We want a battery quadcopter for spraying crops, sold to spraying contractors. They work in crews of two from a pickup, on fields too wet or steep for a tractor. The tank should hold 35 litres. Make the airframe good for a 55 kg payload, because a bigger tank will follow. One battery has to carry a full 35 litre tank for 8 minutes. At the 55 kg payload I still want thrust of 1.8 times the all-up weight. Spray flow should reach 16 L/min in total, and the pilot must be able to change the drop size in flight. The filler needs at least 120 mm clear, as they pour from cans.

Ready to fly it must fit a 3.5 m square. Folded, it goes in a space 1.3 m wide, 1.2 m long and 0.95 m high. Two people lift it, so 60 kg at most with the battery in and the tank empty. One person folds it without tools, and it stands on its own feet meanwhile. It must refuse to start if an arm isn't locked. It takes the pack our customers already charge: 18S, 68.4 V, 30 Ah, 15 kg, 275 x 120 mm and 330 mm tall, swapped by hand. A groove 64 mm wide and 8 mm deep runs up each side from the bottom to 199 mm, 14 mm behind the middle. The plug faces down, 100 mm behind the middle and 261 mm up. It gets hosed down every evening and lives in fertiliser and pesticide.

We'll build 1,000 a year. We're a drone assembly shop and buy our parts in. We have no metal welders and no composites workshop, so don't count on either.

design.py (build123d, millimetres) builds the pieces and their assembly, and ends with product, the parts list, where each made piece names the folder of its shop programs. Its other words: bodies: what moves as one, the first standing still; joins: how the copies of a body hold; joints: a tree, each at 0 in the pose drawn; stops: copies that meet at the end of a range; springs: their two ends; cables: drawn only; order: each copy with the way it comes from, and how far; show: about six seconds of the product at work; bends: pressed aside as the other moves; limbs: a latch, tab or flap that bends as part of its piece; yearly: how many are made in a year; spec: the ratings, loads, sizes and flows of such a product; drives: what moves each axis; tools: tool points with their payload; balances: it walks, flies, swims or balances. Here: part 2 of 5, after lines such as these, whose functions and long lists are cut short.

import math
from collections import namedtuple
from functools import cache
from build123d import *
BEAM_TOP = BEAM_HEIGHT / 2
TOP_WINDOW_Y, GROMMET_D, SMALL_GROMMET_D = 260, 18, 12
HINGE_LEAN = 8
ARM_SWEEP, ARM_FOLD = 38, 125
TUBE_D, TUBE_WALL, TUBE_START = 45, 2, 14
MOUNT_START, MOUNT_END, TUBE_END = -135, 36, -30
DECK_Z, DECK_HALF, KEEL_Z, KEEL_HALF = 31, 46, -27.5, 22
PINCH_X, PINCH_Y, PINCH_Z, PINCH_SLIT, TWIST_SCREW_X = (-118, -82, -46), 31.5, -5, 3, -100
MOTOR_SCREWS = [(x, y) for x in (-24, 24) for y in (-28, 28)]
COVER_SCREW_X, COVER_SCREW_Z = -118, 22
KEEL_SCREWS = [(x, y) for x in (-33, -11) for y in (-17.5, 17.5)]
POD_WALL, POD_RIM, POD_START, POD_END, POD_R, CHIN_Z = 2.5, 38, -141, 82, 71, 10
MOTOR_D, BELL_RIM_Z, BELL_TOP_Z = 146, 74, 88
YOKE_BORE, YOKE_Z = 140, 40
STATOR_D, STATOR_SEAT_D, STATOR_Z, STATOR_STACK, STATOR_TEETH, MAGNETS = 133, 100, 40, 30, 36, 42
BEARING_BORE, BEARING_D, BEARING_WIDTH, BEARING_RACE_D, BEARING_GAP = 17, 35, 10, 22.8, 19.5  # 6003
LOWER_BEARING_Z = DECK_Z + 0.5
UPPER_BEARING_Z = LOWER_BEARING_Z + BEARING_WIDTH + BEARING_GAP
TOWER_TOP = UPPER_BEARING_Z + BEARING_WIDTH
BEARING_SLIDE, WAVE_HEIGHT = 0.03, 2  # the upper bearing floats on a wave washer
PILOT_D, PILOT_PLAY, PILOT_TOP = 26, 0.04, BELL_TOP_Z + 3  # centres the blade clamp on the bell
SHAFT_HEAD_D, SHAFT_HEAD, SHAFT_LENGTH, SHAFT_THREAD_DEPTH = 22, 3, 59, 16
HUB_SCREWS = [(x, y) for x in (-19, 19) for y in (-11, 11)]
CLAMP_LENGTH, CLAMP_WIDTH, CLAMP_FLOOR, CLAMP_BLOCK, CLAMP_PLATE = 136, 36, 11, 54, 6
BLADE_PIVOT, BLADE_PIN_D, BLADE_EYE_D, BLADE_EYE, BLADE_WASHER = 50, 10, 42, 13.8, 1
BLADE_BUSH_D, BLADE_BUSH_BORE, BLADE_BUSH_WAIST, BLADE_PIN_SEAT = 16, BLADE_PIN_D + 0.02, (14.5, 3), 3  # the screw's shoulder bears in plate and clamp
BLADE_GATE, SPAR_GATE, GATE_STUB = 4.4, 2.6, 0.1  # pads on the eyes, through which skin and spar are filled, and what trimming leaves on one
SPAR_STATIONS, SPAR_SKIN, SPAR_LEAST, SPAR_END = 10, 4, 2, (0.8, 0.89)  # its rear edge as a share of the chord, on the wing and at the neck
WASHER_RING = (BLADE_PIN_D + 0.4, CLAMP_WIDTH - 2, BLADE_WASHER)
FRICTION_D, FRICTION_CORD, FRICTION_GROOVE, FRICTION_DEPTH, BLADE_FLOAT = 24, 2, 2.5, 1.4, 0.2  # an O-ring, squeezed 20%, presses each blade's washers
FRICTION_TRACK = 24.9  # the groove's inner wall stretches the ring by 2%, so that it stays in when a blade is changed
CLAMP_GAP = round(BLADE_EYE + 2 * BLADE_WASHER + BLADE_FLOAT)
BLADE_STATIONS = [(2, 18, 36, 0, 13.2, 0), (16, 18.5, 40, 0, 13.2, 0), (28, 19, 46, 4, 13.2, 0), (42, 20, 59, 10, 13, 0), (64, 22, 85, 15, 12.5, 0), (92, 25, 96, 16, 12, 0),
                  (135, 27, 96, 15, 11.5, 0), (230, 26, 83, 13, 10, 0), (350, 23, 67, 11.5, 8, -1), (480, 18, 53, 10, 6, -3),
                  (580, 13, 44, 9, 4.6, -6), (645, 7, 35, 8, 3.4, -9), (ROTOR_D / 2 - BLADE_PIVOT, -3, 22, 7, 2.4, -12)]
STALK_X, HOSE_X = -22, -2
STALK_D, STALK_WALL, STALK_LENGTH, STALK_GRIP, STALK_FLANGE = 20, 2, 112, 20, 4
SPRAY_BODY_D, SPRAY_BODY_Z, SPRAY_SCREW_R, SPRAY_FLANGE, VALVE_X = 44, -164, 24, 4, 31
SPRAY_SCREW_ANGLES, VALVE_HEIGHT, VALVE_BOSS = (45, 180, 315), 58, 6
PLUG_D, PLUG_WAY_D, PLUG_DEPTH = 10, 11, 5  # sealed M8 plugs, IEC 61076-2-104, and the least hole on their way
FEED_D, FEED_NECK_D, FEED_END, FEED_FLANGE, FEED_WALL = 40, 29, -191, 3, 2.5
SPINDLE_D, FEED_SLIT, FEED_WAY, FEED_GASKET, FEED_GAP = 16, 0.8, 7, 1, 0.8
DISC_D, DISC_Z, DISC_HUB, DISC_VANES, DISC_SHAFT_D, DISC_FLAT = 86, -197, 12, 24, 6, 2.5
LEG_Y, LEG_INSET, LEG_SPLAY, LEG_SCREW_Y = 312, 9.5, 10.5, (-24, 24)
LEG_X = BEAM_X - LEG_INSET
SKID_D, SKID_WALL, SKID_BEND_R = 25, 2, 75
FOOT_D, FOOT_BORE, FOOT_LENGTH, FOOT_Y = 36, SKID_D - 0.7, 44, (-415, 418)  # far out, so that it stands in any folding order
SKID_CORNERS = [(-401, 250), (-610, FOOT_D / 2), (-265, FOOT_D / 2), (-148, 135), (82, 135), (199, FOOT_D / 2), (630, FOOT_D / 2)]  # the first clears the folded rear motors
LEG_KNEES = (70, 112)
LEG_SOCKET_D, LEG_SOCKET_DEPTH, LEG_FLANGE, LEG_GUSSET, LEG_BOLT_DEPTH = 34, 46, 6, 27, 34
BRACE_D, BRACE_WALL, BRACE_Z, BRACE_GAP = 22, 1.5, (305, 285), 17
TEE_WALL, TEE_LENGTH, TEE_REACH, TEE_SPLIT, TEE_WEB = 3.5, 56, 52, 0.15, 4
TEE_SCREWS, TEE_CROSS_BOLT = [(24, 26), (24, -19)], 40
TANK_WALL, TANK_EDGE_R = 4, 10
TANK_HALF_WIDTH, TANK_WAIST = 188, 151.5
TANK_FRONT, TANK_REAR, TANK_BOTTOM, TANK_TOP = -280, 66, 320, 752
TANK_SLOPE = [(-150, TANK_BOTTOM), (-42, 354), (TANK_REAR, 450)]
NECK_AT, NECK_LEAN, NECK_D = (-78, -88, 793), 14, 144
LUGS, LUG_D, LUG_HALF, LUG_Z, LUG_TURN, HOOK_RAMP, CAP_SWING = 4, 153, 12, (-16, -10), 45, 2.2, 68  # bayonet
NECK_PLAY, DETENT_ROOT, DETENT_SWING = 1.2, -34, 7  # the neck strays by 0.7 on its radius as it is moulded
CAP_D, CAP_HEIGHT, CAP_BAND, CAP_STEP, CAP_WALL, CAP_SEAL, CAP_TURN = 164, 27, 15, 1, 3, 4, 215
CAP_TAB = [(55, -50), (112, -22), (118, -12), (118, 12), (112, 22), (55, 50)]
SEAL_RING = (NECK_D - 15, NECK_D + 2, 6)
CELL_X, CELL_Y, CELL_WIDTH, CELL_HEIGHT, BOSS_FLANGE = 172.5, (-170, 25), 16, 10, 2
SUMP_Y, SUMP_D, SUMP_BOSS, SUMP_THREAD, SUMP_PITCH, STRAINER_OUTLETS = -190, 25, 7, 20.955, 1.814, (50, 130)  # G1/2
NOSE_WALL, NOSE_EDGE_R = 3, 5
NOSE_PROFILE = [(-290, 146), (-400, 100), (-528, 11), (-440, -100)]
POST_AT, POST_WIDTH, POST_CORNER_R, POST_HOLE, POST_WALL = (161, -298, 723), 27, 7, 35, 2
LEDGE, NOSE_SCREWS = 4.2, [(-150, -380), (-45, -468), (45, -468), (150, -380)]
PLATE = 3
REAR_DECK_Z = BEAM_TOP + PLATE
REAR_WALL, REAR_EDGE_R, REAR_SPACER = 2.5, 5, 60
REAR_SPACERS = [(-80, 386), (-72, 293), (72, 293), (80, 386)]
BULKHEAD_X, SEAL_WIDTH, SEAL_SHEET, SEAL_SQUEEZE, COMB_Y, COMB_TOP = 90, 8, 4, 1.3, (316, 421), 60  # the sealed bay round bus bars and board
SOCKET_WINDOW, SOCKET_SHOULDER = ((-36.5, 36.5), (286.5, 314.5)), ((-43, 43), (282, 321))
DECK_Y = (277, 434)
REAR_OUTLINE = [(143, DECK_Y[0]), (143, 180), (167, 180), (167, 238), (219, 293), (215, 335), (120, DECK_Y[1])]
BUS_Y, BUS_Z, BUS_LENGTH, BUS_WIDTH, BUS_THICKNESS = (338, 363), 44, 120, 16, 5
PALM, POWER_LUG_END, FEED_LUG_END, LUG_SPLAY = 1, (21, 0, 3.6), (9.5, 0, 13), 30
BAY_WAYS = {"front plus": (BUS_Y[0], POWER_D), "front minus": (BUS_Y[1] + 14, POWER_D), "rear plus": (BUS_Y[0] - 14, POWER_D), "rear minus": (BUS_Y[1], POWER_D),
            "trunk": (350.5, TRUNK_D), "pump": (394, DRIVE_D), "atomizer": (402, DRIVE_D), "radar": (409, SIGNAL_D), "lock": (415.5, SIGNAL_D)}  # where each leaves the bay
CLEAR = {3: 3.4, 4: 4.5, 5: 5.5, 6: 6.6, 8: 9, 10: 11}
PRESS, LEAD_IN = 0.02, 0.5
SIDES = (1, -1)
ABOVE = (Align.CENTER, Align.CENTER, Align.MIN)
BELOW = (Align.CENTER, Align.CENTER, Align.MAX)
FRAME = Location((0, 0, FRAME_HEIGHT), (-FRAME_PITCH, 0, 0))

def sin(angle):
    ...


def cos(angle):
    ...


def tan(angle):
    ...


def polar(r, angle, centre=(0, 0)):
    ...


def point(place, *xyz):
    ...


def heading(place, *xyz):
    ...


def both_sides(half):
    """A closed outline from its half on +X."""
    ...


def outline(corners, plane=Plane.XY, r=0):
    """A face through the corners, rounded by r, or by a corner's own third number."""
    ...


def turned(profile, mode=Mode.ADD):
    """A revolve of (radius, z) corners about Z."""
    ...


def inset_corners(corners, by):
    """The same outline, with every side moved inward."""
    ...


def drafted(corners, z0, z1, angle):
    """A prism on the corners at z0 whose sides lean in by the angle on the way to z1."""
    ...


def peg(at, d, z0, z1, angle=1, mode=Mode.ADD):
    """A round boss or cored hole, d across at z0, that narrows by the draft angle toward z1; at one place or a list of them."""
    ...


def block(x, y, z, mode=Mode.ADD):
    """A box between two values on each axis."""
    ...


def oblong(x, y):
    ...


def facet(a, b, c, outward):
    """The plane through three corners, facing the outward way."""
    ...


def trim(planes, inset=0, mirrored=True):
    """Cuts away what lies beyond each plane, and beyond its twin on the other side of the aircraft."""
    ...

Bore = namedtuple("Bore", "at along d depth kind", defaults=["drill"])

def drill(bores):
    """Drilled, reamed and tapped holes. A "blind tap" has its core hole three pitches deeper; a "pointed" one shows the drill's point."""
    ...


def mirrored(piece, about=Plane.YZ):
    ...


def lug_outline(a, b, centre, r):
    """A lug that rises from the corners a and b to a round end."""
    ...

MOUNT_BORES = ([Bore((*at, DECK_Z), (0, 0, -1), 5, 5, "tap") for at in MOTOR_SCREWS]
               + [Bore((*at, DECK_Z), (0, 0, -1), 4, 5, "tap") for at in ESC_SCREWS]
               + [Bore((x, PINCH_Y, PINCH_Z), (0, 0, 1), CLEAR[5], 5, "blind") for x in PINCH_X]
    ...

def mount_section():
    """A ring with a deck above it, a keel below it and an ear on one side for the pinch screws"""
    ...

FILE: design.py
def make_motor_mount():
    with BuildPart() as mount:
        extrude(Plane.YZ.offset(MOUNT_START) * mount_section(), MOUNT_END - MOUNT_START, dir=(1, 0, 0))
        drill(MOUNT_BORES)
        block((MOUNT_START, MOUNT_END), (15, 50), (0, PINCH_SLIT), Mode.SUBTRACT)
    return mount.part


POD_FLOOR = KEEL_Z - POD_WALL
POD_HALF = DECK_HALF + POD_WALL


@cache
def pod_body(inset=0):
    """The solid motor cover: a keeled trough that opens into a bowl under the motor; with an inset, the room inside it."""
    planes = [Plane((POD_START, 0, POD_RIM), z_dir=(-1, 0, -tan(1.5))), facet((64, 0, POD_FLOOR), (64, 1, POD_FLOOR), (POD_END, 0, -4), (1, 0, 0)),
              Plane((POD_END, 0, 0), z_dir=(1, 0, -tan(1.5)))]
    for side in SIDES:
        planes += [Plane((0, side * POD_HALF, 17), z_dir=(0, side, -tan(1))), facet((0, side * 25, POD_FLOOR), (1, side * 25, POD_FLOOR), (0, side * POD_HALF, -7), (0, side, 0)),
                   facet((28, side * POD_HALF, 0), (POD_END, side * 18, 0), (POD_END, side * 19, POD_RIM), (1, 0, 0))]
    with BuildPart() as pod:
        block((-150, 90), (-60, 60), (POD_FLOOR + 4, POD_RIM + 6))
        trim(planes, 4, mirrored=False)
        offset(amount=4 - inset, kind=Kind.ARC)
        split(bisect_by=Plane.XY.offset(POD_RIM), keep=Keep.BOTTOM)
        turned([(0, -12 + inset), (34 - 0.4 * inset, -12 + inset), (POD_R - 0.6 - inset, 13 + 0.5 * inset), (POD_R - inset, POD_RIM), (0, POD_RIM)])
    return pod.part


@cache
def pod_skin():
    with BuildPart() as skin:
        add(pod_body())
        add([drafted(oblong((x, x + 3), (side * (POD_HALF - 2), side * (POD_HALF + 1.5))), POD_RIM, -2, 1) for side in SIDES for x in range(-104, -62, 7)])
    return skin.part


@cache
def pod_moulding():
    notch = TUBE_D / 2 + 0.7
    with BuildPart() as bowl_front:
        add(ring_piece([(POD_R - 3.6, POD_FLOOR), (POD_R + 0.4, POD_FLOOR), (POD_R - 0.3, POD_RIM), (POD_R - 2.9, POD_RIM)], (-31, 31), POD_FLOOR, POD_RIM, 0.6))
    with BuildPart() as room:
        add(pod_body(POD_WALL))
        add(bowl_front.part, mode=Mode.SUBTRACT)
    with BuildPart() as cover:
        add(pod_skin())
        add(room.part, mode=Mode.SUBTRACT)
        add(ring_piece([(POD_R + 0.4, CHIN_Z), (POD_END + 9, CHIN_Z), (POD_END + 9, POD_RIM), (POD_R + 0.1, POD_RIM)], (-POD_R, POD_R), CHIN_Z, POD_RIM, 0), mode=Mode.SUBTRACT)
        extrude(Plane.YZ.offset(POD_START - 1) * lug_outline((notch + 2, POD_RIM + 1), (-notch - 2, POD_RIM + 1), (0, 0), notch), 8, dir=(1, 0, 0), mode=Mode.SUBTRACT)
        for angle, half, sill in ((0, 27, 28), (-58, 20, 26), (58, 20, 26), (-106, 20, 26), (106, 20, 26)):  # air inlets under the motor
            window = outline([(6 - half, sill), (half - 6, sill), (half, POD_RIM + 1), (-half, POD_RIM + 1)], Plane.YZ.offset(52))
            extrude(Rot(0, 0, angle) * window, 32, mode=Mode.SUBTRACT)
        drill([Bore((*at, POD_FLOOR), (0, 0, 1), d, POD_WALL) for at, d in [*[(at, CLEAR[4]) for at in KEEL_SCREWS], ((STALK_X, 0), SMALL_GROMMET_D + 6), ((HOSE_X, 0), 13)]])
        peg((POD_R + 3, 0), 3, POD_FLOOR, 0, -0.6, Mode.SUBTRACT)  # drains the chin
    return cover.part


def make_motor_cover():
    with BuildPart() as cover:
        add(pod_moulding())
        drill(POD_BORES)
    return cover.part


def make_keel_plate():
    """It shuts the holes that a rear cover has for its atomizer."""
    return flat_plate(oblong((STALK_X - 17, HOSE_X + 11), (-KEEL_HALF - 1.5, KEEL_HALF + 1.5)), [Bore((*at, PLATE), (0, 0, -1), CLEAR[4], PLATE) for at in KEEL_SCREWS])


POD_BORES = [Bore((COVER_SCREW_X, side * (POD_HALF + 0.2), COVER_SCREW_Z), (0, -side, 0), CLEAR[4], POD_WALL + 0.5) for side in SIDES]
BASE_PLATE, TOWER_D, TOWER_LIP_D, SEAT_TOP = 4, 42, 30, STATOR_Z + STATOR_STACK
TOWER_LIP = (LOWER_BEARING_Z + BEARING_WIDTH, UPPER_BEARING_Z - WAVE_HEIGHT)


@cache
def base_casting():
    """A plate with the bearing tower and the stator's seat, tied by four ribs"""
    floor, seat = DECK_Z + BASE_PLATE, STATOR_SEAT_D / 2
    with BuildPart() as base:
        turned([(BEARING_D / 2 - 0.4, DECK_Z), (seat + 3.3, DECK_Z), (seat + 3, STATOR_Z + 0.5), (seat + 0.9, STATOR_Z + 0.5), (seat + 0.4, SEAT_TOP), (seat - 2.5, SEAT_TOP), (seat - 3.3, floor, 1.5),
                (TOWER_D / 2 + 0.6, floor, 1.5), (TOWER_D / 2 - 0.3, TOWER_TOP), (BEARING_D / 2 - 0.4, TOWER_TOP), (BEARING_D / 2 - 0.8, TOWER_LIP[1] + 0.5), (TOWER_LIP_D / 2 - 0.8, TOWER_LIP[1] + 0.5),
                (TOWER_LIP_D / 2 - 0.4, TOWER_LIP[0] - 0.5), (BEARING_D / 2 - 0.8, TOWER_LIP[0] - 0.5)])
        for angle in range(0, 360, 90):
            add(Rot(0, 0, angle) * drafted(oblong((TOWER_D / 2 - 1.5, seat - 1), (-1.7, 1.7)), floor - 1, floor + 24, 1.5))
    return base.part


def make_motor_base():
    with BuildPart() as base:
        add(base_casting())
        tight, sliding, lip = (BEARING_D - PRESS) / 2, (BEARING_D + BEARING_SLIDE) / 2, TOWER_LIP_D / 2
        turned([(0, DECK_Z), (tight + LEAD_IN, DECK_Z), (tight, DECK_Z + LEAD_IN), (tight, TOWER_LIP[0]), (lip, TOWER_LIP[0]), (lip, TOWER_LIP[1]), (sliding, TOWER_LIP[1]),
                (sliding, TOWER_TOP - LEAD_IN), (sliding + LEAD_IN, TOWER_TOP), (0, TOWER_TOP)], Mode.SUBTRACT)
        turned([(STATOR_SEAT_D / 2, STATOR_Z), (60, STATOR_Z), (60, SEAT_TOP), (STATOR_SEAT_D / 2 - 0.8, SEAT_TOP), (STATOR_SEAT_D / 2, SEAT_TOP - 0.8)], Mode.SUBTRACT)
        drill(BASE_BORES)
    return base.part


BASE_BORES = [Bore((*at, DECK_Z), (0, 0, 1), CLEAR[5], BASE_PLATE) for at in MOTOR_SCREWS]
BELL_BORES = [Bore((*at, BELL_TOP_Z), (0, 0, -1), 5, 11, "tap") for at in HUB_SCREWS]
BELL_SPIGOT_D, BELL_VENTS, BELL_STOCK_Z = YOKE_BORE - 0.05, 12, BELL_TOP_Z + 0.5


@cache
def bell_casting():
    r, low = MOTOR_D / 2, TOWER_TOP
    with BuildPart() as vent:
        revolve(outline([(r - 7.8, 77.4), (r - 5.6, 77.4), (r - 1.5, 83), (r - 8.2, 83)], Plane.XZ), Axis.Z, 24)
        trim([Plane((0, 1.2, BELL_RIM_Z), z_dir=(0, -1, -tan(4))), Plane(Rot(0, 0, 24) * Location(Plane((0, -1.2, BELL_RIM_Z), z_dir=(0, 1, -tan(4)))))], mirrored=False)
    with BuildPart() as bell:
        turned([(BEARING_BORE / 2 - 0.4, low - 0.5), (BEARING_RACE_D / 2, low - 0.5), (BEARING_RACE_D / 2 + 0.7, 83.5, 1.5), (29, 83.5), (r - 8, 77.5), (r - 5.4, 77.5), (r - 5, low - 0.5),
                (r - 2.6, low - 0.5), (r - 2.4, BELL_RIM_Z - 0.5), (r, BELL_RIM_Z - 0.5), (r - 0.2, 77.5), (r - 6.5, 81), (31, 86.5), (28.4, BELL_STOCK_Z),
                (PILOT_D / 2 + 0.6, BELL_STOCK_Z), (PILOT_D / 2 + 0.4, PILOT_TOP + 0.5), (BEARING_BORE / 2 - 0.9, PILOT_TOP + 0.5)])
        for at in HUB_SCREWS:
            peg(at, 10.5, 84, 77, 3)
            peg(at, 3.7, 77, BELL_STOCK_Z, 2, Mode.SUBTRACT)
        with PolarLocations(0, BELL_VENTS):
            add(vent.part, mode=Mode.SUBTRACT)
    return bell.part


def make_motor_bell():
    """With its magnet ring bonded on, it is balanced to grade G 6.3 with epoxy putty inside the rim."""
    with BuildPart() as bell:
        add(bell_casting())
        turned([(0, 60), (80, 60), (80, BELL_RIM_Z), (BELL_SPIGOT_D / 2, BELL_RIM_Z), (BELL_SPIGOT_D / 2, TOWER_TOP + 0.5), (BELL_SPIGOT_D / 2 - 0.5, TOWER_TOP),
                (BEARING_BORE / 2 + 0.5, TOWER_TOP), (BEARING_BORE / 2 + 0.01, TOWER_TOP + 0.5), (BEARING_BORE / 2 + 0.01, PILOT_TOP), (0, PILOT_TOP)], Mode.SUBTRACT)
        pilot = (PILOT_D - PILOT_PLAY) / 2
        turned([(0, PILOT_TOP), (pilot - LEAD_IN, PILOT_TOP), (pilot, PILOT_TOP - LEAD_IN), (pilot, BELL_TOP_Z), (80, BELL_TOP_Z), (80, 100), (0, 100)], Mode.SUBTRACT)
        drill(BELL_BORES)
    return bell.part


def make_motor_shaft():
    """Its head carries the lift into the lower bearing"""
    r = BEARING_BORE / 2
    with BuildPart() as shaft:
        turned([(0, -SHAFT_HEAD), (SHAFT_HEAD_D / 2, -SHAFT_HEAD), (SHAFT_HEAD_D / 2, 0), (r, 0), (r, SHAFT_LENGTH - 0.8), (r - 0.8, SHAFT_LENGTH), (0, SHAFT_LENGTH)])
        drill([Bore((0, 0, SHAFT_LENGTH), (0, 0, -1), 8, SHAFT_THREAD_DEPTH, "blind tap")])
    return shaft.part


def ring(bore, outside, height):
    with BuildPart() as part:
        with BuildSketch():
            Circle(outside / 2)
            Circle(bore / 2, mode=Mode.SUBTRACT)
        extrude(amount=height)
    return part.part


INNER_SPACER = (BEARING_BORE + 0.2, 21.6)


def make_inner_spacer():
    return ring(*INNER_SPACER, BEARING_GAP)


def make_blade_clamp():
    top, groove = CLAMP_FLOOR + CLAMP_GAP, ring(FRICTION_TRACK - FRICTION_GROOVE, FRICTION_TRACK + FRICTION_GROOVE, FRICTION_DEPTH)
    with BuildPart() as clamp:
        with BuildSketch():
            SlotOverall(CLAMP_LENGTH, CLAMP_WIDTH)
        extrude(amount=CLAMP_FLOOR)
        Box(CLAMP_BLOCK, CLAMP_WIDTH, top, align=ABOVE)
        drill([Bore((0, 0, top), (0, 0, -1), PILOT_D, top), *[Bore((*at, top), (0, 0, -1), CLEAR[5], top) for at in HUB_SCREWS]])
        peg((0, 0), PILOT_D + 2 * LEAD_IN, 0, 1, 45, Mode.SUBTRACT)
        drill([Bore((side * BLADE_PIVOT, 0, CLAMP_FLOOR), (0, 0, -1), *size) for side in SIDES for size in ((BLADE_PIN_D, BLADE_PIN_SEAT), (8, CLAMP_FLOOR, "tap"))])
        with Locations(*[(side * BLADE_PIVOT, 0, CLAMP_FLOOR - FRICTION_DEPTH) for side in SIDES]):
            add(groove, mode=Mode.SUBTRACT)
    return clamp.part


def make_clamp_plate():
    with BuildPart() as plate:
        with BuildSketch():
            SlotOverall(CLAMP_LENGTH, CLAMP_WIDTH)
            Circle(8, mode=Mode.SUBTRACT)
        extrude(amount=CLAMP_PLATE)
        drill(PLATE_BORES)
    return plate.part


PLATE_BORES = ([Bore((*at, CLAMP_PLATE), (0, 0, -1), CLEAR[5], CLAMP_PLATE) for at in HUB_SCREWS]
               + [Bore((side * BLADE_PIVOT, 0, CLAMP_PLATE), (0, 0, -1), BLADE_PIN_D, CLAMP_PLATE, "ream") for side in SIDES])


def make_blade_washer():
    return ring(*WASHER_RING)


def blade_point(station, along, above=0):
    """The point that lies a share of the chord behind the leading edge, and a height above the chord."""
    x, lead, chord, pitch, _, z = station
    back = (along - 0.25) * chord
    return (x, lead - along * chord * cos(pitch) - above * sin(pitch), z - back * sin(pitch) + above * cos(pitch))


def neck_share(station):
    """How far a section has filled out from the wing to the flat bar of the neck."""
    return min(max(1.6 - station[0] / 40, 0), 1)


def cambered(station, thickness, neck, front=0, rear=1):
    """A section on the camber line between two shares of the chord: four-digit NACA with a trailing edge of 1.2 mm, blended with a flat bar."""
    camber, shares = 0.004 * min(station[3], 9) * station[2], (1, 0.93, 0.8, 0.55, 0.3, 0.14, 0.05, 0.012)
    def surface(s, side):
        wing = 5 * (thickness - 0.4) * (0.2969 * s ** 0.5 - 0.126 * s - 0.3516 * s ** 2 + 0.2843 * s ** 3 - 0.1036 * s ** 4)
        bar, along = (thickness / 2 - 0.6 * s) * (1 - (2 * s - 1) ** 4) ** 0.5, front + s * (rear - front)
        return blade_point(station, along, 4 * camber * along * (1 - along) + side * (neck * bar + (1 - neck) * wing + 0.6 * s))
    points = [*[surface(s, 1) for s in (*shares, 0)], *[surface(s, -1) for s in reversed(shares)]]
    steps = [*[1 - s ** 0.5 for s in shares], 1, *[1 + s ** 0.5 for s in reversed(shares)]]
    return Wire([Edge.make_spline([Vector(p) for p in points], parameters=steps), Edge.make_line(points[-1], points[0])])


def blade_wing():
    return Solid.make_loft([cambered(station, station[4], neck_share(station)) for station in BLADE_STATIONS])


def spar_sections():
    def section(station):
        rear = SPAR_END[0] + neck_share(station) ** 0.5 * (SPAR_END[1] - SPAR_END[0])
        return cambered(station, max(station[4] - 2 * SPAR_SKIN, SPAR_LEAST), 1, SPAR_SKIN / station[2], rear)
    return [section(station) for station in BLADE_STATIONS[:SPAR_STATIONS]]


def blade_bush_profile(bore):
    r, half, (waist, width) = BLADE_BUSH_D / 2, BLADE_EYE / 2, BLADE_BUSH_WAIST
    upper = [(waist / 2, width / 2), (r, width / 2), (r, half), (bore / 2, half)]
    return upper + [(x, -z) for x, z in reversed(upper)]


def make_blade_bush():
    """Moulded into the spar's eye, which keys into its waist"""
    with BuildPart() as bush:
        turned(blade_bush_profile(BLADE_BUSH_BORE))
    return bush.part


@cache
def spar_body(stub=0):
    r, half = BLADE_EYE_D / 2 - SPAR_SKIN, BLADE_EYE / 2 - SPAR_SKIN
    with BuildPart() as spar:
        add(Solid.make_loft(spar_sections(), ruled=True))
        turned([(0, -half), (r - 0.2, -half, 1), (r, 0), (r - 0.2, half, 1), (0, half)])
        block((-r - stub, 1 - r), *2 * [(-SPAR_GATE / 2, SPAR_GATE / 2)])
    return spar.part


def make_ccw_spar():
    """The blade's first shot, of the same nylon as the skin that melts onto it"""
    with BuildPart() as spar:
        add(spar_body())
        turned(blade_bush_profile(0), Mode.SUBTRACT)
    return spar.part


def make_cw_spar():
    return mirrored(make_ccw_spar(), Plane.XZ)


@cache
def blade_body():
    r, half, seat = BLADE_EYE_D / 2, BLADE_EYE / 2, WASHER_RING[1] / 2
    with BuildPart() as blade:
        add(blade_wing())
        turned([(0, -half), (seat, -half), (r - 0.2, 1.2 - half), (r, 0), (r - 0.2, half - 1.2), (seat, half), (0, half)])
        block((-r, -seat), *2 * [(-BLADE_GATE / 2, BLADE_GATE / 2)])
    return blade.part


@cache
def make_ccw_blade():
    """With its spar it is solid; moulded in two shots, it has no voids. Blades are weighed, and fitted in pairs whose moments match."""
    with BuildPart() as blade:
        add(blade_body())
        turned(blade_bush_profile(0), Mode.SUBTRACT)
        add(spar_body(GATE_STUB), mode=Mode.SUBTRACT)
    return blade.part


def make_cw_blade():
    return mirrored(make_ccw_blade(), Plane.XZ)


# ---------------------------------------------------------------- Atomizers

ARM_RISE = math.degrees(math.asin(sin(HINGE_LEAN) * sin(ARM_SWEEP)))
UNDER_POD = Location((0, 0, 0), (0, -ARM_RISE, 0))
STALK_END = -STALK_FLANGE - STALK_LENGTH
STALK_BOLT_Z = (-STALK_FLANGE - 13, STALK_END + 13)
STALK_COLLAR_D = STALK_D + 5
STALK_BORES = [Bore((*polar(-STALK_COLLAR_D / 2 - 0.5, angle), z), (*polar(1, angle), 0), CLEAR[3], STALK_COLLAR_D + 1) for z, angle in zip(STALK_BOLT_Z, (90, 0))]
HOUSING_BORES = [Bore((0, -STALK_COLLAR_D / 2 - 0.5, STALK_BOLT_Z[1]), (0, 1, 0), CLEAR[3], STALK_COLLAR_D + 1)]
SPRAY_SCREWS = [polar(SPRAY_SCREW_R, angle) for angle in SPRAY_SCREW_ANGLES]
FEED_OUTLINE = [(x, y, 8) for y, x in both_sides([(7, VALVE_X + 8), (22.5, 19), (22.5, -10), (5, -SPRAY_SCREW_R - 5)])]
FEED_TOP = SPRAY_BODY_Z - SPRAY_FLANGE - FEED_GAP
FEED_GASKET_HOLES = [((0, 0), SPINDLE_D), ((VALVE_X, 0), FEED_WAY), *[(at, 3.2) for at in SPRAY_SCREWS]]


@cache
def stalk_socket_moulding():
    end = -STALK_FLANGE - STALK_GRIP
    with BuildPart() as socket:
        add(drafted([(-17, -23.5, 6), (30.5, -23.5, 16), (30.5, 23.5, 16), (-17, 23.5, 6)], 4, -10, 1))
        split(bisect_by=Plane(UNDER_POD).offset(-STALK_FLANGE), keep=Keep.TOP)
        peg((0, 0), STALK_COLLAR_D, end, 3, -0.6)
        split(bisect_by=Plane(UNDER_POD), keep=Keep.BOTTOM)
        peg((0, 0), STALK_D + 0.1, -STALK_FLANGE, end, -0.6, Mode.SUBTRACT)
        for at, d in [((0, 0), PLUG_WAY_D), ((HOSE_X - STALK_X + 0.5, 0), 12), *[((x - STALK_X + 0.1, y), CLEAR[4] + 0.2) for x, y in KEEL_SCREWS]]:
            peg(at, d, 3, -7, -1, Mode.SUBTRACT)
    return socket.part


def make_stalk_socket():
    with BuildPart() as socket:
        add(stalk_socket_moulding())
        drill(STALK_BORES[:1])
    return socket.part


def make_stalk():
    with BuildPart() as stalk:
        add(Pos(0, 0, STALK_END) * ring(STALK_D - 2 * STALK_WALL, STALK_D, STALK_LENGTH))
        drill(STALK_BORES)
    return stalk.part


@cache
def housing_moulding():
    r, neck, top, low = SPRAY_BODY_D / 2, STALK_COLLAR_D / 2, STALK_END + STALK_GRIP, SPRAY_BODY_Z
    with BuildPart() as housing:
        turned([(0, low), (r, low), (r - 0.8, STALK_END - 8, 3), (neck + 0.2, STALK_END + 3, 2), (neck, top), (0, top)])
        peg(SPRAY_SCREWS, 7.5, low, low + 14)
        peg(SPRAY_SCREWS, 2.4, low, low + 12, 0.6, Mode.SUBTRACT)
        turned([(0, low), (r - 2.5, low), (r - 3.3, STALK_END - 9, 1), (neck + 1, STALK_END - 2.5, 1), (PLUG_WAY_D / 2 + 0.2, STALK_END - 2.5), (PLUG_WAY_D / 2, STALK_END),
                (STALK_D / 2 + 0.05, STALK_END), (STALK_D / 2 + 0.26, top), (0, top)], Mode.SUBTRACT)
    return housing.part


def make_atomizer_housing():
    with BuildPart() as housing:
        add(housing_moulding())
        drill(HOUSING_BORES)
    return housing.part


def make_feed_ring():
    """It leads the liquid from the valve to a gallery round the spindle, whose slit wets the disc's hub all round"""
    top, neck, slit, floor = FEED_TOP, FEED_NECK_D / 2, SPINDLE_D / 2 + FEED_SLIT, FEED_TOP - FEED_WAY
    way = [(*c, 3) for c in oblong((0, VALVE_X + FEED_WAY / 2), (-FEED_WAY / 2, FEED_WAY / 2))]
    with BuildPart() as feed:
        peg((0, 0), FEED_D, top, floor - FEED_WALL - 1, 2)
        peg((0, 0), FEED_D - 2 * FEED_WALL - 0.5, top, floor - FEED_WALL - 1, -1, Mode.SUBTRACT)
        add([drafted(FEED_OUTLINE, top, top - FEED_FLANGE, 2), drafted(inset_corners(way, -FEED_WALL), top, floor - FEED_WALL, 1)])
        peg((0, 0), FEED_NECK_D, top, FEED_END)
        turned([(0, top), (neck - FEED_WALL, top), (neck - FEED_WALL - 0.3, FEED_END + 4), (slit + 0.05, FEED_END + 1.5), (slit, FEED_END), (0, FEED_END)], Mode.SUBTRACT)
        add(drafted(way, top, floor, 1), mode=Mode.SUBTRACT)
        peg(SPRAY_SCREWS, CLEAR[3], top, top - FEED_FLANGE, -1, Mode.SUBTRACT)
    return feed.part


def make_feed_gasket():
    """EPDM sheet, squeezed by a fifth"""
    return flat_plate(FEED_OUTLINE, [Bore((*at, 0), (0, 0, 1), d, FEED_GASKET) for at, d in FEED_GASKET_HOLES], thickness=FEED_GASKET)


def d_shaft(play):
    with BuildSketch() as section:
        Circle(DISC_SHAFT_D / 2 + play)
        split(bisect_by=Plane.YZ.offset(DISC_FLAT + play), keep=Keep.BOTTOM)
    return section.face()


def make_spray_disc():
    r, plate = DISC_D / 2, 2.4
    with BuildPart() as disc:
        turned([(0, 0), (r, 0), (r - 0.3, plate), (6, plate, 1), (5.7, DISC_HUB), (0, DISC_HUB)])
        with PolarLocations(0, DISC_VANES):
            add(drafted(oblong((12, r - 1), (-0.7, 0.7)), plate, 2 * plate, 2))
        extrude(d_shaft(0.03), DISC_HUB, taper=-0.6, mode=Mode.SUBTRACT)
    return disc.part


# ---------------------------------------------------------------- Landing gear

SKIDS = [FRAME * Location((side * LEG_X, 0, -BEAM_TOP), (0, -side * LEG_SPLAY, 0)) * Location(Plane.YZ) for side in SIDES]
UNDER_BEAM = Location((0, 0, 0), (0, LEG_SPLAY, 0))


def on_skid(y, z):
    """A place over the floor, in the splayed plane of a skid."""
    p = point(FRAME.inverse(), 0, y, z)
    return Vector(p.Y, (p.Z + BEAM_TOP) / cos(LEG_SPLAY))


SKID_PATH = [Vector(-LEG_Y, -LEG_FLANGE), Vector(-LEG_Y, -LEG_KNEES[0]), *[on_skid(*c) for c in SKID_CORNERS], Vector(LEG_Y, -LEG_KNEES[1]), Vector(LEG_Y, -LEG_FLANGE)]
SKID_BORES = [Bore((end * (LEG_Y + SKID_D / 2), -LEG_BOLT_DEPTH, 0), (-end, 0, 0), CLEAR[5], SKID_D) for end in SIDES]


def make_skid():
    with BuildPart() as skid:
        with BuildLine() as path:
            FilletPolyline(*SKID_PATH, radius=SKID_BEND_R)
        with BuildSketch(Plane(SKID_PATH[0], x_dir=(0, 0, 1), z_dir=(0, -1, 0))):
            Circle(SKID_D / 2)
            Circle(SKID_D / 2 - SKID_WALL, mode=Mode.SUBTRACT)
        sweep(path=path.line)
        drill(SKID_BORES)
    return skid.part


LEG_SOCKET_BORE, LEG_GRIP = SKID_D + 0.15, LEG_SOCKET_D / 2 - LEG_BOLT_DEPTH * tan(1)
LEG_SOCKET_BORES = [*[Bore(point(UNDER_BEAM, LEG_INSET, y, 0), heading(UNDER_BEAM, 0, 0, -1), CLEAR[5], LEG_FLANGE) for y in LEG_SCREW_Y],
                    Bore((0, -LEG_SOCKET_D / 2, -LEG_BOLT_DEPTH), (0, 1, 0), CLEAR[5], LEG_SOCKET_D)]

@cache
def leg_socket_casting():
    with BuildPart() as socket:
        add(drafted([(*c, 7) for c in oblong((-8, LEG_INSET + 10), (LEG_SCREW_Y[0] - 7, LEG_SCREW_Y[1] + 7))], 4, -12, 1))
        split(bisect_by=Plane(UNDER_BEAM).offset(-LEG_FLANGE), keep=Keep.TOP)
        peg((0, 0), LEG_SOCKET_D, 4, -LEG_SOCKET_DEPTH)
        loft([outline(oblong((-half, half), (-reach, reach)), Plane.XY.offset(z)) for half, reach, z in ((2.5, LEG_SCREW_Y[1] + 6, 1 - LEG_FLANGE), (1.8, LEG_SOCKET_D / 2 - 1.5, -LEG_GUSSET))])
        split(bisect_by=Plane(UNDER_BEAM), keep=Keep.BOTTOM)
        peg((0, 0), LEG_SOCKET_BORE - 0.8, -LEG_SOCKET_DEPTH, -LEG_FLANGE, 0.8, Mode.SUBTRACT)
        peg((0, 0), 19, -LEG_FLANGE, 4, 2, Mode.SUBTRACT)
    return socket.part


def make_leg_socket():
    with BuildPart() as socket:
        add(leg_socket_casting())
        r = LEG_SOCKET_BORE / 2
        turned([(0, -LEG_SOCKET_DEPTH), (r + 0.8, -LEG_SOCKET_DEPTH), (r, 0.8 - LEG_SOCKET_DEPTH), (r, -LEG_FLANGE), (0, -LEG_FLANGE)], Mode.SUBTRACT)
        drill(LEG_SOCKET_BORES)
    return socket.part


def make_foot():
    """A ribbed rubber sleeve, stretched onto the skid."""
    r, half = FOOT_D / 2, FOOT_LENGTH / 2
    ribs = [c for z in (-8, 8) for c in ((r, z - 3), (r - 2, z - 1.5), (r - 2, z + 1.5), (r, z + 3))]
    with BuildPart() as foot:
        turned([(FOOT_BORE / 2, -half), (r - 3, -half), (r, 3 - half), *ribs, (r, half - 3), (r - 3, half), (FOOT_BORE / 2, half)])
    return foot.part


def tee_place(skid, end):
    """Origin where the brace's axis meets the leg's, Y up the leg, X toward the other skid."""
    knee, corner = [point(skid, *p) for p in (SKID_PATH[1:3], SKID_PATH[-2:-4:-1])[end]]
    up = (knee - corner).normalized()
    at = corner + up * ((BRACE_Z[end] - corner.Z) / up.Z)
    across = Vector(-math.copysign(1, at.X), 0, 0)
    x_dir = (across - up * across.dot(up)).normalized()
    return Location(Plane(at, x_dir=x_dir, z_dir=x_dir.cross(up)))


TEES = [[tee_place(skid, end) for skid in SKIDS] for end in (0, 1)]
TEE_ANGLES = [math.degrees(math.asin(-heading(pair[0], 0, 1, 0).X)) for pair in TEES]
BRACE_HALVES = [pair[0].position.X for pair in TEES]


def tee_bolts(end):
    """Place and half grip of the three bolts of a tee."""
    return [*[(at, TEE_WEB) for at in TEE_SCREWS], (polar(TEE_CROSS_BOLT, TEE_ANGLES[end]), BRACE_D / 2 + TEE_WALL)]


@cache
def tee_half(end):
    """One of two shells that clamp a brace to a leg; the rear ones have a deeper gusset."""
    leg, brace, half, gusset = SKID_D / 2, BRACE_D / 2, TEE_LENGTH / 2, (0, 22)[end]
    up_leg, along_brace = Location(Plane.ZX), Rot(0, 0, TEE_ANGLES[end]) * Location(Plane.YZ)
    with BuildPart() as sleeve:
        turned([(0, -half - gusset - 0.5), (leg + TEE_WALL, -half - gusset), (leg + TEE_WALL, half), (0, half + 0.5)])
    with BuildPart() as socket:
        turned([(0, 0), (brace + TEE_WALL, 0), (brace + TEE_WALL, TEE_REACH), (0, TEE_REACH + 0.5)])
    with BuildPart() as tee:
        add([up_leg * sleeve.part, along_brace * socket.part])
        add(drafted([(8, half - 1), (15, half - 1), (19, half + 4, 4), (30, half + 4, 5), (46, 19), (46, -4), (29, 2 - half - gusset / 3, 5), (8, 1 - half - gusset)], 0, TEE_WEB, 2))
        with Locations(up_leg):
            Cylinder(leg, 4 * TEE_LENGTH, mode=Mode.SUBTRACT)
        with Locations(along_brace):
            Cylinder(brace, 2 * TEE_REACH, align=ABOVE, mode=Mode.SUBTRACT)
        split(bisect_by=Plane.XY.offset(TEE_SPLIT), keep=Keep.TOP)
        for at, grip in tee_bolts(end):
            peg(at, CLEAR[4], 0, grip + 0.5, -0.6, Mode.SUBTRACT)
    return tee.part


def make_front_tee():
    return tee_half(0)


def make_front_tee_cap():
    return mirrored(tee_half(0), Plane.XY)


def make_rear_tee():
    return tee_half(1)


def make_rear_tee_cap():
    return mirrored(tee_half(1), Plane.XY)


def brace_bores(end):
    return [Bore((side * (BRACE_HALVES[end] - TEE_CROSS_BOLT), 0, BRACE_D / 2), (0, 0, -1), CLEAR[4], BRACE_D) for side in SIDES]


def brace(end):
    with BuildPart() as tube:
        with BuildSketch(Plane.YZ):
            Circle(BRACE_D / 2)
            Circle(BRACE_D / 2 - BRACE_WALL, mode=Mode.SUBTRACT)
        extrude(amount=round(BRACE_HALVES[end] - BRACE_GAP), both=True)
        drill(brace_bores(end))
    return tube.part


def make_front_brace():
    return brace(0)


def make_rear_brace():
    return brace(1)


# ---------------------------------------------------------------- Tank

NECK = Location(NECK_AT, (0, -NECK_LEAN, 0))
SHOULDER_Z = BEAM_TOP + CELL_HEIGHT + BOSS_FLANGE
TANK_FACETS = [facet((92, TANK_FRONT, 600), (TANK_HALF_WIDTH, -203, 600), (92, TANK_FRONT, 700), (0, -1, 0)),
               facet((0, TANK_FRONT, 726), (50, TANK_FRONT, 726), (0, -160, TANK_TOP), (0, 0, 1)),
               facet((0, -2, TANK_TOP), (50, -2, TANK_TOP), (0, TANK_REAR, 690), (0, 0, 1)),
               facet((104, -254, 722), (96, -140, 754), (TANK_HALF_WIDTH, -180, 664), (0, 0, 1)),
               facet((88, -85, TANK_TOP + 1), (88, -2, TANK_TOP - 1), (TANK_HALF_WIDTH, -40, 696), (0, 0, 1)),
               facet((174, -40, 704), (174, 0, 703), (TANK_HALF_WIDTH, -40, 680), (1, 0, 0)),
               facet((0, TANK_FRONT, 346), (50, TANK_FRONT, 346), (0, -222, TANK_BOTTOM), (0, 0, -1)),
               *[facet((0, *a), (50, *a), (0, *b), (0, 0, -1)) for a, b in zip(TANK_SLOPE, TANK_SLOPE[1:])]]
TANK_PANELS = [[(-205, 352), (-150, 352), (-120, 362), (-120, 462), (-205, 477)],
               [(-92, 372), (-58, 382), (32, 462), (-92, 484)],
               [(-205, 497), (-120, 482), (-120, 514), (-205, 529)]]
CLIP_RECESS = [(-156, 10), (8, 10), (-10, 100), (-80, 96), (-146, 72)]
SHOULDER_PANEL = [(8, 0), (90, 31), (196, -31), (76, -78)]  # between the shoulders the top has no dip, for the mould draws sideways
GROOVE_AT, PANEL_DEPTH, PANEL_DRAFT, TANK_BLEND = 42, 5, 55, 6
BELLY_ANGLE = math.degrees(math.atan2(TANK_SLOPE[1][1] - TANK_SLOPE[0][1], TANK_SLOPE[1][0] - TANK_SLOPE[0][0]))
BELLY = Location((0, *TANK_SLOPE[0]), (BELLY_ANGLE, 0, 0))
ON_BOSS = Pos(0, 0, BOSS_FLANGE)
BELLY_SCREWS = [(x, y) for x in (-116, 116) for y in (46, 92)]
# Blind inserts, spin-welded into the tank's wall, each with Z out of the wall
SHOULDER_INSERTS = [FRAME * Location((side * CELL_X, y, SHOULDER_Z), (180, 0, 0)) for side in SIDES for y in CELL_Y]
BELLY_INSERTS = [BELLY * Location((x, y, 0), (180, 0, 0)) for x, y in BELLY_SCREWS]
LEVEL_INSERT = Location((-75, SUMP_Y, TANK_BOTTOM), (180, 0, 0))
TANK_INSERTS = [*SHOULDER_INSERTS, *BELLY_INSERTS, LEVEL_INSERT]
TANK_BORES = [Bore(place.position, heading(place, 0, 0, -1), 10, TANK_WALL + 1) for place in TANK_INSERTS] + [Bore((0, SUMP_Y, TANK_BOTTOM), (0, 0, 1), SUMP_D, TANK_WALL + 1)]


def ring_piece(profile, y, z0, z1, draft):
    """The piece of a turned ring that lies between two values of Y, on the +X side."""
    with BuildPart() as piece:
        revolve(outline(profile, Plane.YZ), Axis.Z)
        add(drafted(oblong((0, NECK_D), y), z0, z1, draft), mode=Mode.INTERSECT)
    return piece.part


HOOK_R, SKIRT_R = NECK_D / 2 + NECK_PLAY, LUG_D / 2 + NECK_PLAY
ON_LUG = Rot(0, 0, (LUG_TURN - CAP_TURN) % (360 / LUGS))


def neck_lug():
    """A bayonet lug with sloping ends"""
    with BuildPart() as lug:
        add(ring_piece(oblong((NECK_D / 2 - 1, LUG_D / 2), LUG_Z), (-2 * LUG_HALF, 2 * LUG_HALF), *LUG_Z, 0))
        trim([Plane((math.sqrt(HOOK_R ** 2 - LUG_HALF ** 2), side * LUG_HALF, 0), z_dir=(1, side * tan(42), 0)) for side in SIDES], mirrored=False)
    return lug.part


@cache
def tank_body(inset=0):
    """The solid tank; with an inset, the room inside it."""
    def hollow(plane, corners, depth):
        cutter = drafted(inset_corners([(*c, 1.9 * (depth + 1)) for c in corners], -inset * tan(45 - PANEL_DRAFT / 2)), 1, -depth, PANEL_DRAFT)
        return plane.offset(-inset) * cutter.fillet(1 + inset, cutter.edges().group_by(Axis.Z)[0])
    def raised(plane, corners, height):
        pad = drafted(inset_corners([(*c, 12) for c in corners], inset * tan(45 - PANEL_DRAFT / 2)), -1, height, PANEL_DRAFT)
        return plane.offset(-inset) * pad.fillet(TANK_WALL + 1 - inset, pad.edges().group_by(Axis.Z)[-1])
    waist = [(TANK_WAIST - inset, -400), (260, -400), (260, SHOULDER_Z + inset), (TANK_WAIST - inset, SHOULDER_Z + inset, TANK_BLEND + inset)]
    flank = FRAME * Solid.extrude(outline(waist, Plane.XZ.offset(400)), (0, 800, 0))
    brow, shoulder = [Plane(face.origin, x_dir=Vector(0, 0, 1).cross(face.z_dir), z_dir=face.z_dir) for face in (TANK_FACETS[1], TANK_FACETS[3])]
    panel = raised(shoulder, SHOULDER_PANEL, 3)
    hollows = [*[hollow(Plane.YZ.offset(TANK_WAIST), corners, PANEL_DEPTH) for corners in TANK_PANELS], FRAME * hollow(Plane.YZ.offset(TANK_HALF_WIDTH), CLIP_RECESS, 9),
               hollow(brow, oblong((GROOVE_AT - 10, GROOVE_AT + 10), (-20, 118)), 3)]
    with BuildPart() as tank:
        r = TANK_EDGE_R
        block((r - TANK_HALF_WIDTH, TANK_HALF_WIDTH - r), (TANK_FRONT + r, TANK_REAR - r), (TANK_BOTTOM + r, TANK_TOP - r))
        trim(TANK_FACETS, r)
        offset(amount=r - inset, kind=Kind.ARC)
        add([flank, flank.mirror(Plane.YZ)], mode=Mode.SUBTRACT)
        fillet(tank.edges(Select.NEW), TANK_BLEND - inset)
        with Locations(NECK * Pos(0, 0, inset)):
            Cylinder(NECK_D / 2 - inset, 110, align=BELOW)
        fillet(tank.edges(Select.NEW), TANK_BLEND + inset)
        add([*hollows, *[cutter.mirror(Plane.YZ) for cutter in hollows]], mode=Mode.SUBTRACT)
        add([panel, panel.mirror(Plane.YZ)])
        if not inset:
            with Locations(NECK), PolarLocations(0, LUGS, LUG_TURN):
                add(neck_lug())
    return tank.part


def make_tank():
    with BuildPart() as tank:
        add(tank_body())
        add(tank_body(TANK_WALL), mode=Mode.SUBTRACT)
        drill(TANK_BORES)
    return tank.part


def detent_gap(z):
    """The room round the cap's detent, from the hooks' level up or down to z"""
    corners = [polar(HOOK_R + 0.4, angle) for angle in (DETENT_ROOT, -25, -16, -7)] + [polar(SKIRT_R + 8, angle) for angle in (-6, -20, DETENT_ROOT + 2)]
    return ON_LUG * drafted(corners, LUG_Z[0], z, -0.6)


def hook_windows():
    """The mould reaches the cap's hooks and detent through these, outside the seal. Their floors are the ramps that draw the cap down"""
    low, top = LUG_Z[0] - HOOK_RAMP, CAP_SEAL + CAP_WALL
    with BuildPart() as window:
        add(ring_piece([(HOOK_R - 0.05, low), (SKIRT_R + 0.25, low), (SKIRT_R + 0.5, top), (HOOK_R - 0.3, top)], (2.8 - LUG_HALF, LUG_HALF), low, top, -0.6))
        trim([Plane.XY.offset(LUG_Z[0]).reverse()])
        ramp = outline([(0, LUG_Z[0]), (2.8 - LUG_HALF, LUG_Z[0]), (2.8 - LUG_HALF, low)], Plane.YZ.offset(HOOK_R - 0.7))
        extrude(ramp, SKIRT_R - HOOK_R + 0.3, dir=(1, 0, 0))
    return [*[ON_LUG * Rot(0, 0, 360 * k / LUGS) * window.part for k in range(LUGS)], detent_gap(top)]


def make_tank_cap():
    """A bayonet cap with a grip tab, two ribs and a vent; its origin is on the neck's rim. It turns to a wall at each hook's end, and a detent drops in behind one lug."""
    top, hem, low = CAP_SEAL + CAP_WALL, CAP_SEAL + CAP_WALL - CAP_HEIGHT, LUG_Z[0] - CAP_WALL
    spigot, bow = SEAL_RING[0] / 2 + 1.4, (DETENT_ROOT - 2, -25, -15)
    tooth = [polar(HOOK_R + 0.6, -11.5), polar(HOOK_R + 0.6, -9.3), polar(HOOK_R + 2.5, -7.6), polar(SKIRT_R + 2.8, -7.2)]
    with BuildPart() as under_tab:
        add(drafted(inset_corners(CAP_TAB, CAP_WALL + CAP_STEP / 2), hem, CAP_SEAL, 1))
        peg((0, 0), 2 * (SKIRT_R + CAP_WALL), hem, top, -0.6, Mode.SUBTRACT)
    with BuildPart() as cap:
        for step, height in ((0, CAP_BAND), (CAP_STEP, CAP_HEIGHT)):
            add(drafted(inset_corners(CAP_TAB, step), hem, hem + height, 1))
            peg((0, 0), CAP_D - 2 * step, hem, hem + height)
        add(under_tab.part, mode=Mode.SUBTRACT)
        add(drafted([(89, -22, 3), (108, -14, 3), (108, 14, 3), (89, 22, 3)], CAP_SEAL, top, -2), mode=Mode.SUBTRACT)
        for side in SIDES:
            add(drafted(oblong((-62, 62), (side * 22 - 1.5, side * 22 + 1.5)), top, top + 8, 3))
            add(drafted(oblong((-5, 5), (side * (SKIRT_R + 1), side * (CAP_D / 2 + 1))), hem, top + 2, 1))
        turned([(0, hem), (SKIRT_R + 0.3, hem), (SKIRT_R, CAP_SEAL), (spigot, CAP_SEAL), (spigot - 0.1, -5), (spigot - 1.6, -5), (spigot - 1.8, CAP_SEAL), (0, CAP_SEAL)], Mode.SUBTRACT)
        with Locations(ON_LUG), PolarLocations(0, LUGS):
            add(ring_piece([(HOOK_R + 0.25, low), (SKIRT_R + 1, low), (SKIRT_R + 1, CAP_SEAL), (HOOK_R, CAP_SEAL)], (3 - LUG_HALF, LUG_HALF + 3), CAP_SEAL, low, 0.6))
        for gap in (*hook_windows(), detent_gap(hem)):
            add(gap, mode=Mode.SUBTRACT)
        add(ON_LUG * drafted([*[polar(SKIRT_R + 0.4, angle) for angle in bow], *tooth, *[polar(SKIRT_R + 3, angle) for angle in bow[::-1]]], LUG_Z[0], LUG_Z[1] + 6, 0.6))
        drill([Bore((0, 0, top), (0, 0, -1), 12, CAP_WALL)])
    return cap.part


# ---------------------------------------------------------------- Nose and rear covers

NOSE_SIDE = facet((175, -443, 27), (194, -228, 84), (178, -395, -83), (1, 0, 0))
NOSE_SHOULDER = facet((92, -311, 136), (176, -443, 29), (184, -320, 66), (0, 0, 1))
NOSE_FACETS = [NOSE_SIDE, NOSE_SHOULDER,
               facet(*[NOSE_SHOULDER.intersect(Axis((x, y, 0), (0, 0, 1))) for x, y in ((135, -275), (186, -296))], (194, -228, 84), (0, 0, 1)),
               facet((80, -521, 13), (177, -443, 27), (141, -403, -93), (0, -1, 0)),
               facet((78, -522, 16), (104, -478, 49), (150, -463, 34), (0, 0, 1))]
NOSE_REAR = [(94, -284), (204, -196)]
NOSE_HEM = [(-540, -44), (-484, -44), (-402, -94), (-335, -72), (-335, -58), (-372, -56), (-372, 47), (-294, 51), (-277, 33), (-150, 31), (-150, -130), (-540, -130)]
LAMP_FLOOR = facet((133, -420, 25), (170, -420, 25), (133, -390, -90), (0, 1, 0))
LAMP_SCOOP = [LAMP_FLOOR,
              facet((90, -510, 10), (90, -482, -44), (133, -420, 25), (-1, 0, 0)),
              facet((169, -443, 27), (168.5, -420, 27), (169, -443, -83), (1, 0, 0)),
              facet((118, -480, 33), (168, -440, 21), (118, -420, 31), (0, 0, 1)),
              facet((90, -510, 10), (118, -480, 33), (92, -420, 8), (0, 0, 1))]
LAMP_SEATS = [Location(Plane((side * 150, -420 + 30 * 30 / 115, -5), x_dir=(1, 0, 0), z_dir=-LAMP_FLOOR.z_dir)) for side in SIDES]
POST_TOPS = [FRAME.inverse() * Pos(side * POST_AT[0], *POST_AT[1:]) for side in SIDES]
LINK_AT, LINK_INWARD = NOSE_SHOULDER.offset(-NOSE_WALL).intersect(Axis((137, -400, 0), (0, 0, 1))), -NOSE_SHOULDER.z_dir
LINK_SEATS = [Location(Plane((side * LINK_AT.X, LINK_AT.Y, LINK_AT.Z), (-LINK_INWARD.Y, side * LINK_INWARD.X, 0), (side * LINK_INWARD.X, LINK_INWARD.Y, LINK_INWARD.Z))) for side in SIDES]
SHOULDER_UP = heading(FRAME, *NOSE_SHOULDER.z_dir)
POST_SLANT, POST_TURN = math.degrees(math.acos(SHOULDER_UP.Z)), math.degrees(math.atan2(SHOULDER_UP.Y, SHOULDER_UP.X))
POST_HEIGHT = ((POST_TOPS[0].position - NOSE_SHOULDER.origin).dot(NOSE_SHOULDER.z_dir) + NOSE_WALL) / SHOULDER_UP.Z
POST_SEAT = Plane((0, 0, -POST_HEIGHT), x_dir=(0, 1, 0), z_dir=(sin(POST_SLANT), 0, cos(POST_SLANT)))


def nose_crown(inset):
    """The side view of the nose, drawn across its whole width."""
    rear, middle, tip, chin = NOSE_PROFILE
    with BuildPart() as crown:
        with BuildSketch(Plane.YZ) as side:
            with BuildLine():
                ThreePointArc(rear, middle, tip)
                Polyline(tip, chin, (-400, -150), (-140, -150), (-140, 170), rear)
            make_face()
            fillet(side.vertices().sort_by(Axis.X)[0], 24)
            offset(amount=-inset, kind=Kind.INTERSECTION)
        extrude(amount=220, both=True)
    return crown.part


def nose_channel(inset):
    """The sunk panel between the two ridges."""
    with BuildPart() as channel:
        block((-100, 100), (-500, -200), (40, 200))
        trim([facet((62, -300, 133), (74, -300, 143), (69, -438, 68), (1, 0, 0)),
              facet((0, -462, 60), (50, -462, 60), (0, -440, 61), (0, 0, -1)),
              facet((50, -462, 60), (80, -441, 76), (48, -440, 61), (0, 0, -1))], -inset)
        add(nose_crown(10 + inset), mode=Mode.SUBTRACT)
    return channel.part


def lamp_scoop(inset):
    with BuildPart() as scoop:
        block((40, 200), (-560, -340), (-160, 60))
        trim(LAMP_SCOOP, -inset, mirrored=False)
    return scoop.part


@cache
def nose_body(inset=0):
    """The solid nose; with an inset, the room inside it."""
    with BuildPart() as nose:
        add(nose_crown(NOSE_EDGE_R))
        trim(NOSE_FACETS, NOSE_EDGE_R)
        offset(amount=NOSE_EDGE_R - inset, kind=Kind.ARC)
        add(nose_channel(inset), mode=Mode.SUBTRACT)
        add([lamp_scoop(inset), mirrored(lamp_scoop(inset))], mode=Mode.SUBTRACT)
    return nose.part


def behind_nose():
    """The upright room that the nose leaves to the tank."""
    return FRAME.inverse() * Solid.extrude(outline(both_sides([*NOSE_REAR, (400, NOSE_REAR[1][1]), (400, 100)]), Plane.XY.offset(200)), (0, 0, 800))


@cache
def nose_moulding():
    with BuildPart() as ledges:
        for (x, y), reach in zip(NOSE_SCREWS, (35, 42, 42, 35)):
            add(Plane.XZ * drafted(oblong((x - 11, x + 11), (0.08 - BEAM_TOP, LEDGE - BEAM_TOP)), -y - 5, reach - y, -0.6))
    with BuildPart() as room:
        add(nose_body(NOSE_WALL))
        add(ledges.part, mode=Mode.SUBTRACT)
    with BuildPart() as cover:
        add(nose_body())
        add(room.part, mode=Mode.SUBTRACT)
        add(behind_nose(), mode=Mode.SUBTRACT)
        extrude(outline(NOSE_HEM, Plane.YZ), 220, both=True, mode=Mode.SUBTRACT)
        block((-220, 220), (-540, -100), (-200, -120), Mode.SUBTRACT)
        for seat in LAMP_SEATS:
            drill([Bore(seat.position - Vector(0, 3, 0), (0, 1, 0), 12, 9)])
    return cover.part


def make_nose_cover():
    with BuildPart() as cover:
        add(nose_moulding())
        drill(NOSE_BORES)
    return cover.part


NOSE_BORES = ([Bore((x, y, -BEAM_TOP), (0, 0, 1), 4, LEDGE + 1) for x, y in NOSE_SCREWS]
              + [Bore(point(top, 0, 0, 20 - POST_HEIGHT), heading(top, 0, 0, -1), POST_HOLE, 35) for top in POST_TOPS])


def make_antenna_post():
    """A radome with a slanted flange that is bonded under the nose's shoulder."""
    section = [(*c, POST_CORNER_R) for c in oblong(*2 * [(-POST_WIDTH / 2, POST_WIDTH / 2)])]
    with BuildPart() as flange:
        peg((0, 0), POST_HOLE + 4, -POST_HEIGHT - 25, -POST_HEIGHT + 25)
        split(bisect_by=POST_SEAT, keep=Keep.BOTTOM)
    with BuildPart() as post:
        peg((0, 0), POST_HOLE, -POST_HEIGHT - 25, -POST_HEIGHT + 25, 0.6)
        split(bisect_by=POST_SEAT.offset(NOSE_WALL), keep=Keep.BOTTOM)
        add(drafted(section, 0, -POST_HEIGHT - 25, -0.8))
        fillet(post.edges().group_by(Axis.Z)[-1], 3)
        add(flange.part)
        add(drafted(inset_corners(section, POST_WALL), -POST_WALL, -POST_HEIGHT - 26, -0.8), mode=Mode.SUBTRACT)
        split(bisect_by=POST_SEAT.offset(-POST_WALL), keep=Keep.TOP)
    return post.part


REAR_TOP = REAR_DECK_Z + REAR_SPACER + REAR_WALL
REAR_FACETS = [facet((100, 280, REAR_TOP), (100, 400, REAR_TOP), (219, 293, 82), (0, 0, 1)),
               facet((0, 398, REAR_TOP), (50, 398, REAR_TOP), (0, 434, 72), (0, 0, 1)),
               facet((100, 398, REAR_TOP), (205, 300, 83), (215, 335, 62), (0, 0, 1))]


@cache
def rear_body(inset=0):
    """The solid rear cover; with an inset, the room inside it."""
    with BuildPart() as rear:
        add(drafted(inset_corners([(*c, 7) for c in both_sides(REAR_OUTLINE)], inset), REAR_DECK_Z, REAR_TOP - inset, 1.5))
        trim(REAR_FACETS, inset)
        fillet(rear.edges().filter_by(lambda edge: edge.bounding_box().min.Z > REAR_DECK_Z + 1), REAR_EDGE_R - inset)
    return rear.part


BUS_TOP = BUS_Z + BUS_THICKNESS
WAY_Z, SEAL_TOP = BUS_TOP + POWER_LUG_END[2], REAR_DECK_Z + SEAL_SHEET
COMB = [(COMB_Y[0] - 6, REAR_DECK_Z), (COMB_Y[1] + 6, REAR_DECK_Z), (COMB_Y[1], COMB_TOP, 4), (COMB_Y[0], COMB_TOP, 4)]
COMB_BORES = [Bore((side * (BULKHEAD_X - SEAL_WIDTH / 2), y, WAY_Z), (side, 0, 0), d, SEAL_WIDTH) for side in SIDES for name, (y, d) in BAY_WAYS.items() if side > 0 or name != "trunk"]
SOCKET_SEAL_Z = REAR_TOP - REAR_WALL + SEAL_SQUEEZE - SEAL_SHEET
SOCKET_SEAL = [[(*c, 1) for c in oblong(*size)] for size in (SOCKET_SHOULDER, SOCKET_WINDOW)]


def make_rear_cover():
    inside, land = REAR_TOP - REAR_WALL, BULKHEAD_X + SEAL_WIDTH / 2
    with BuildPart() as bulkheads:
        add([drafted(oblong((side * BULKHEAD_X - 1.3, side * BULKHEAD_X + 1.3), DECK_Y), inside, REAR_DECK_Z, 0.55) for side in SIDES])
        notch = inset_corners([(y, z - 2 * SEAL_SQUEEZE * (z == REAR_DECK_Z), *r) for y, z, *r in COMB], SEAL_SQUEEZE)
        extrude(outline(notch, Plane.YZ), land, both=True, mode=Mode.SUBTRACT)
    with BuildPart() as room:
        add(rear_body(REAR_WALL))
        add(bulkheads.part, mode=Mode.SUBTRACT)
    with BuildPart() as cover:
        add(rear_body())
        add(room.part, mode=Mode.SUBTRACT)
        for side in SIDES:  # the wings clear the hinges
            extrude(outline([(side * 172, 20), (side * 180, 50), (side * 230, 50), (side * 230, 20)], Plane.XZ), -450, mode=Mode.SUBTRACT)
        extrude(outline(both_sides([(land + 0.3, REAR_DECK_Z), (land, SEAL_TOP - SEAL_SQUEEZE)]), Plane.XZ), -450, mode=Mode.SUBTRACT)
        block(*SOCKET_WINDOW, (inside, REAR_TOP), Mode.SUBTRACT)
        drill([Bore((x, y, REAR_TOP), (0, 0, -1), CLEAR[3] + 0.2, REAR_WALL) for x, y in REAR_SPACERS])
    return cover.part


def make_bay_seal():
    """Closed-cell foam under the cover's walls and bulkheads. A knife slit over each hole lets its cable in with lug or plug on"""
    x, half = BULKHEAD_X + SEAL_WIDTH / 2, SEAL_WIDTH / 2 - 0.2
    rim = oblong((-x, x), DECK_Y)
    with BuildPart() as combs:
        add([drafted(oblong((side * BULKHEAD_X - half, side * BULKHEAD_X + half), DECK_Y), REAR_DECK_Z, COMB_TOP, 0.6) for side in SIDES])
        extrude(outline(COMB, Plane.YZ), x, both=True, mode=Mode.INTERSECT)
    with BuildPart() as seal:
        add(drafted(rim, REAR_DECK_Z, SEAL_TOP, 1))
        add(drafted(inset_corners(rim, SEAL_WIDTH), REAR_DECK_Z, SEAL_TOP, -1), mode=Mode.SUBTRACT)
        add(combs.part)
        drill(COMB_BORES)
    return seal.part


def make_socket_seal():
    """Closed-cell foam between the socket's shoulder and the cover"""
    return flat_plate(SOCKET_SEAL[0], [], SOCKET_SEAL[1:], SEAL_SHEET)


# ---------------------------------------------------------------- Shell, decks and brackets

SHELL_CORNERS = [(*c, 5) for c in both_sides([(74, -478), (120, -395), (166, -395), (166, -368), (148, -362), (148, -335)])]
SENSOR_SCREWS = both_sides([(12, -415), (12, -390)])
SHELL_CABLE_HOLE = (33, -395)
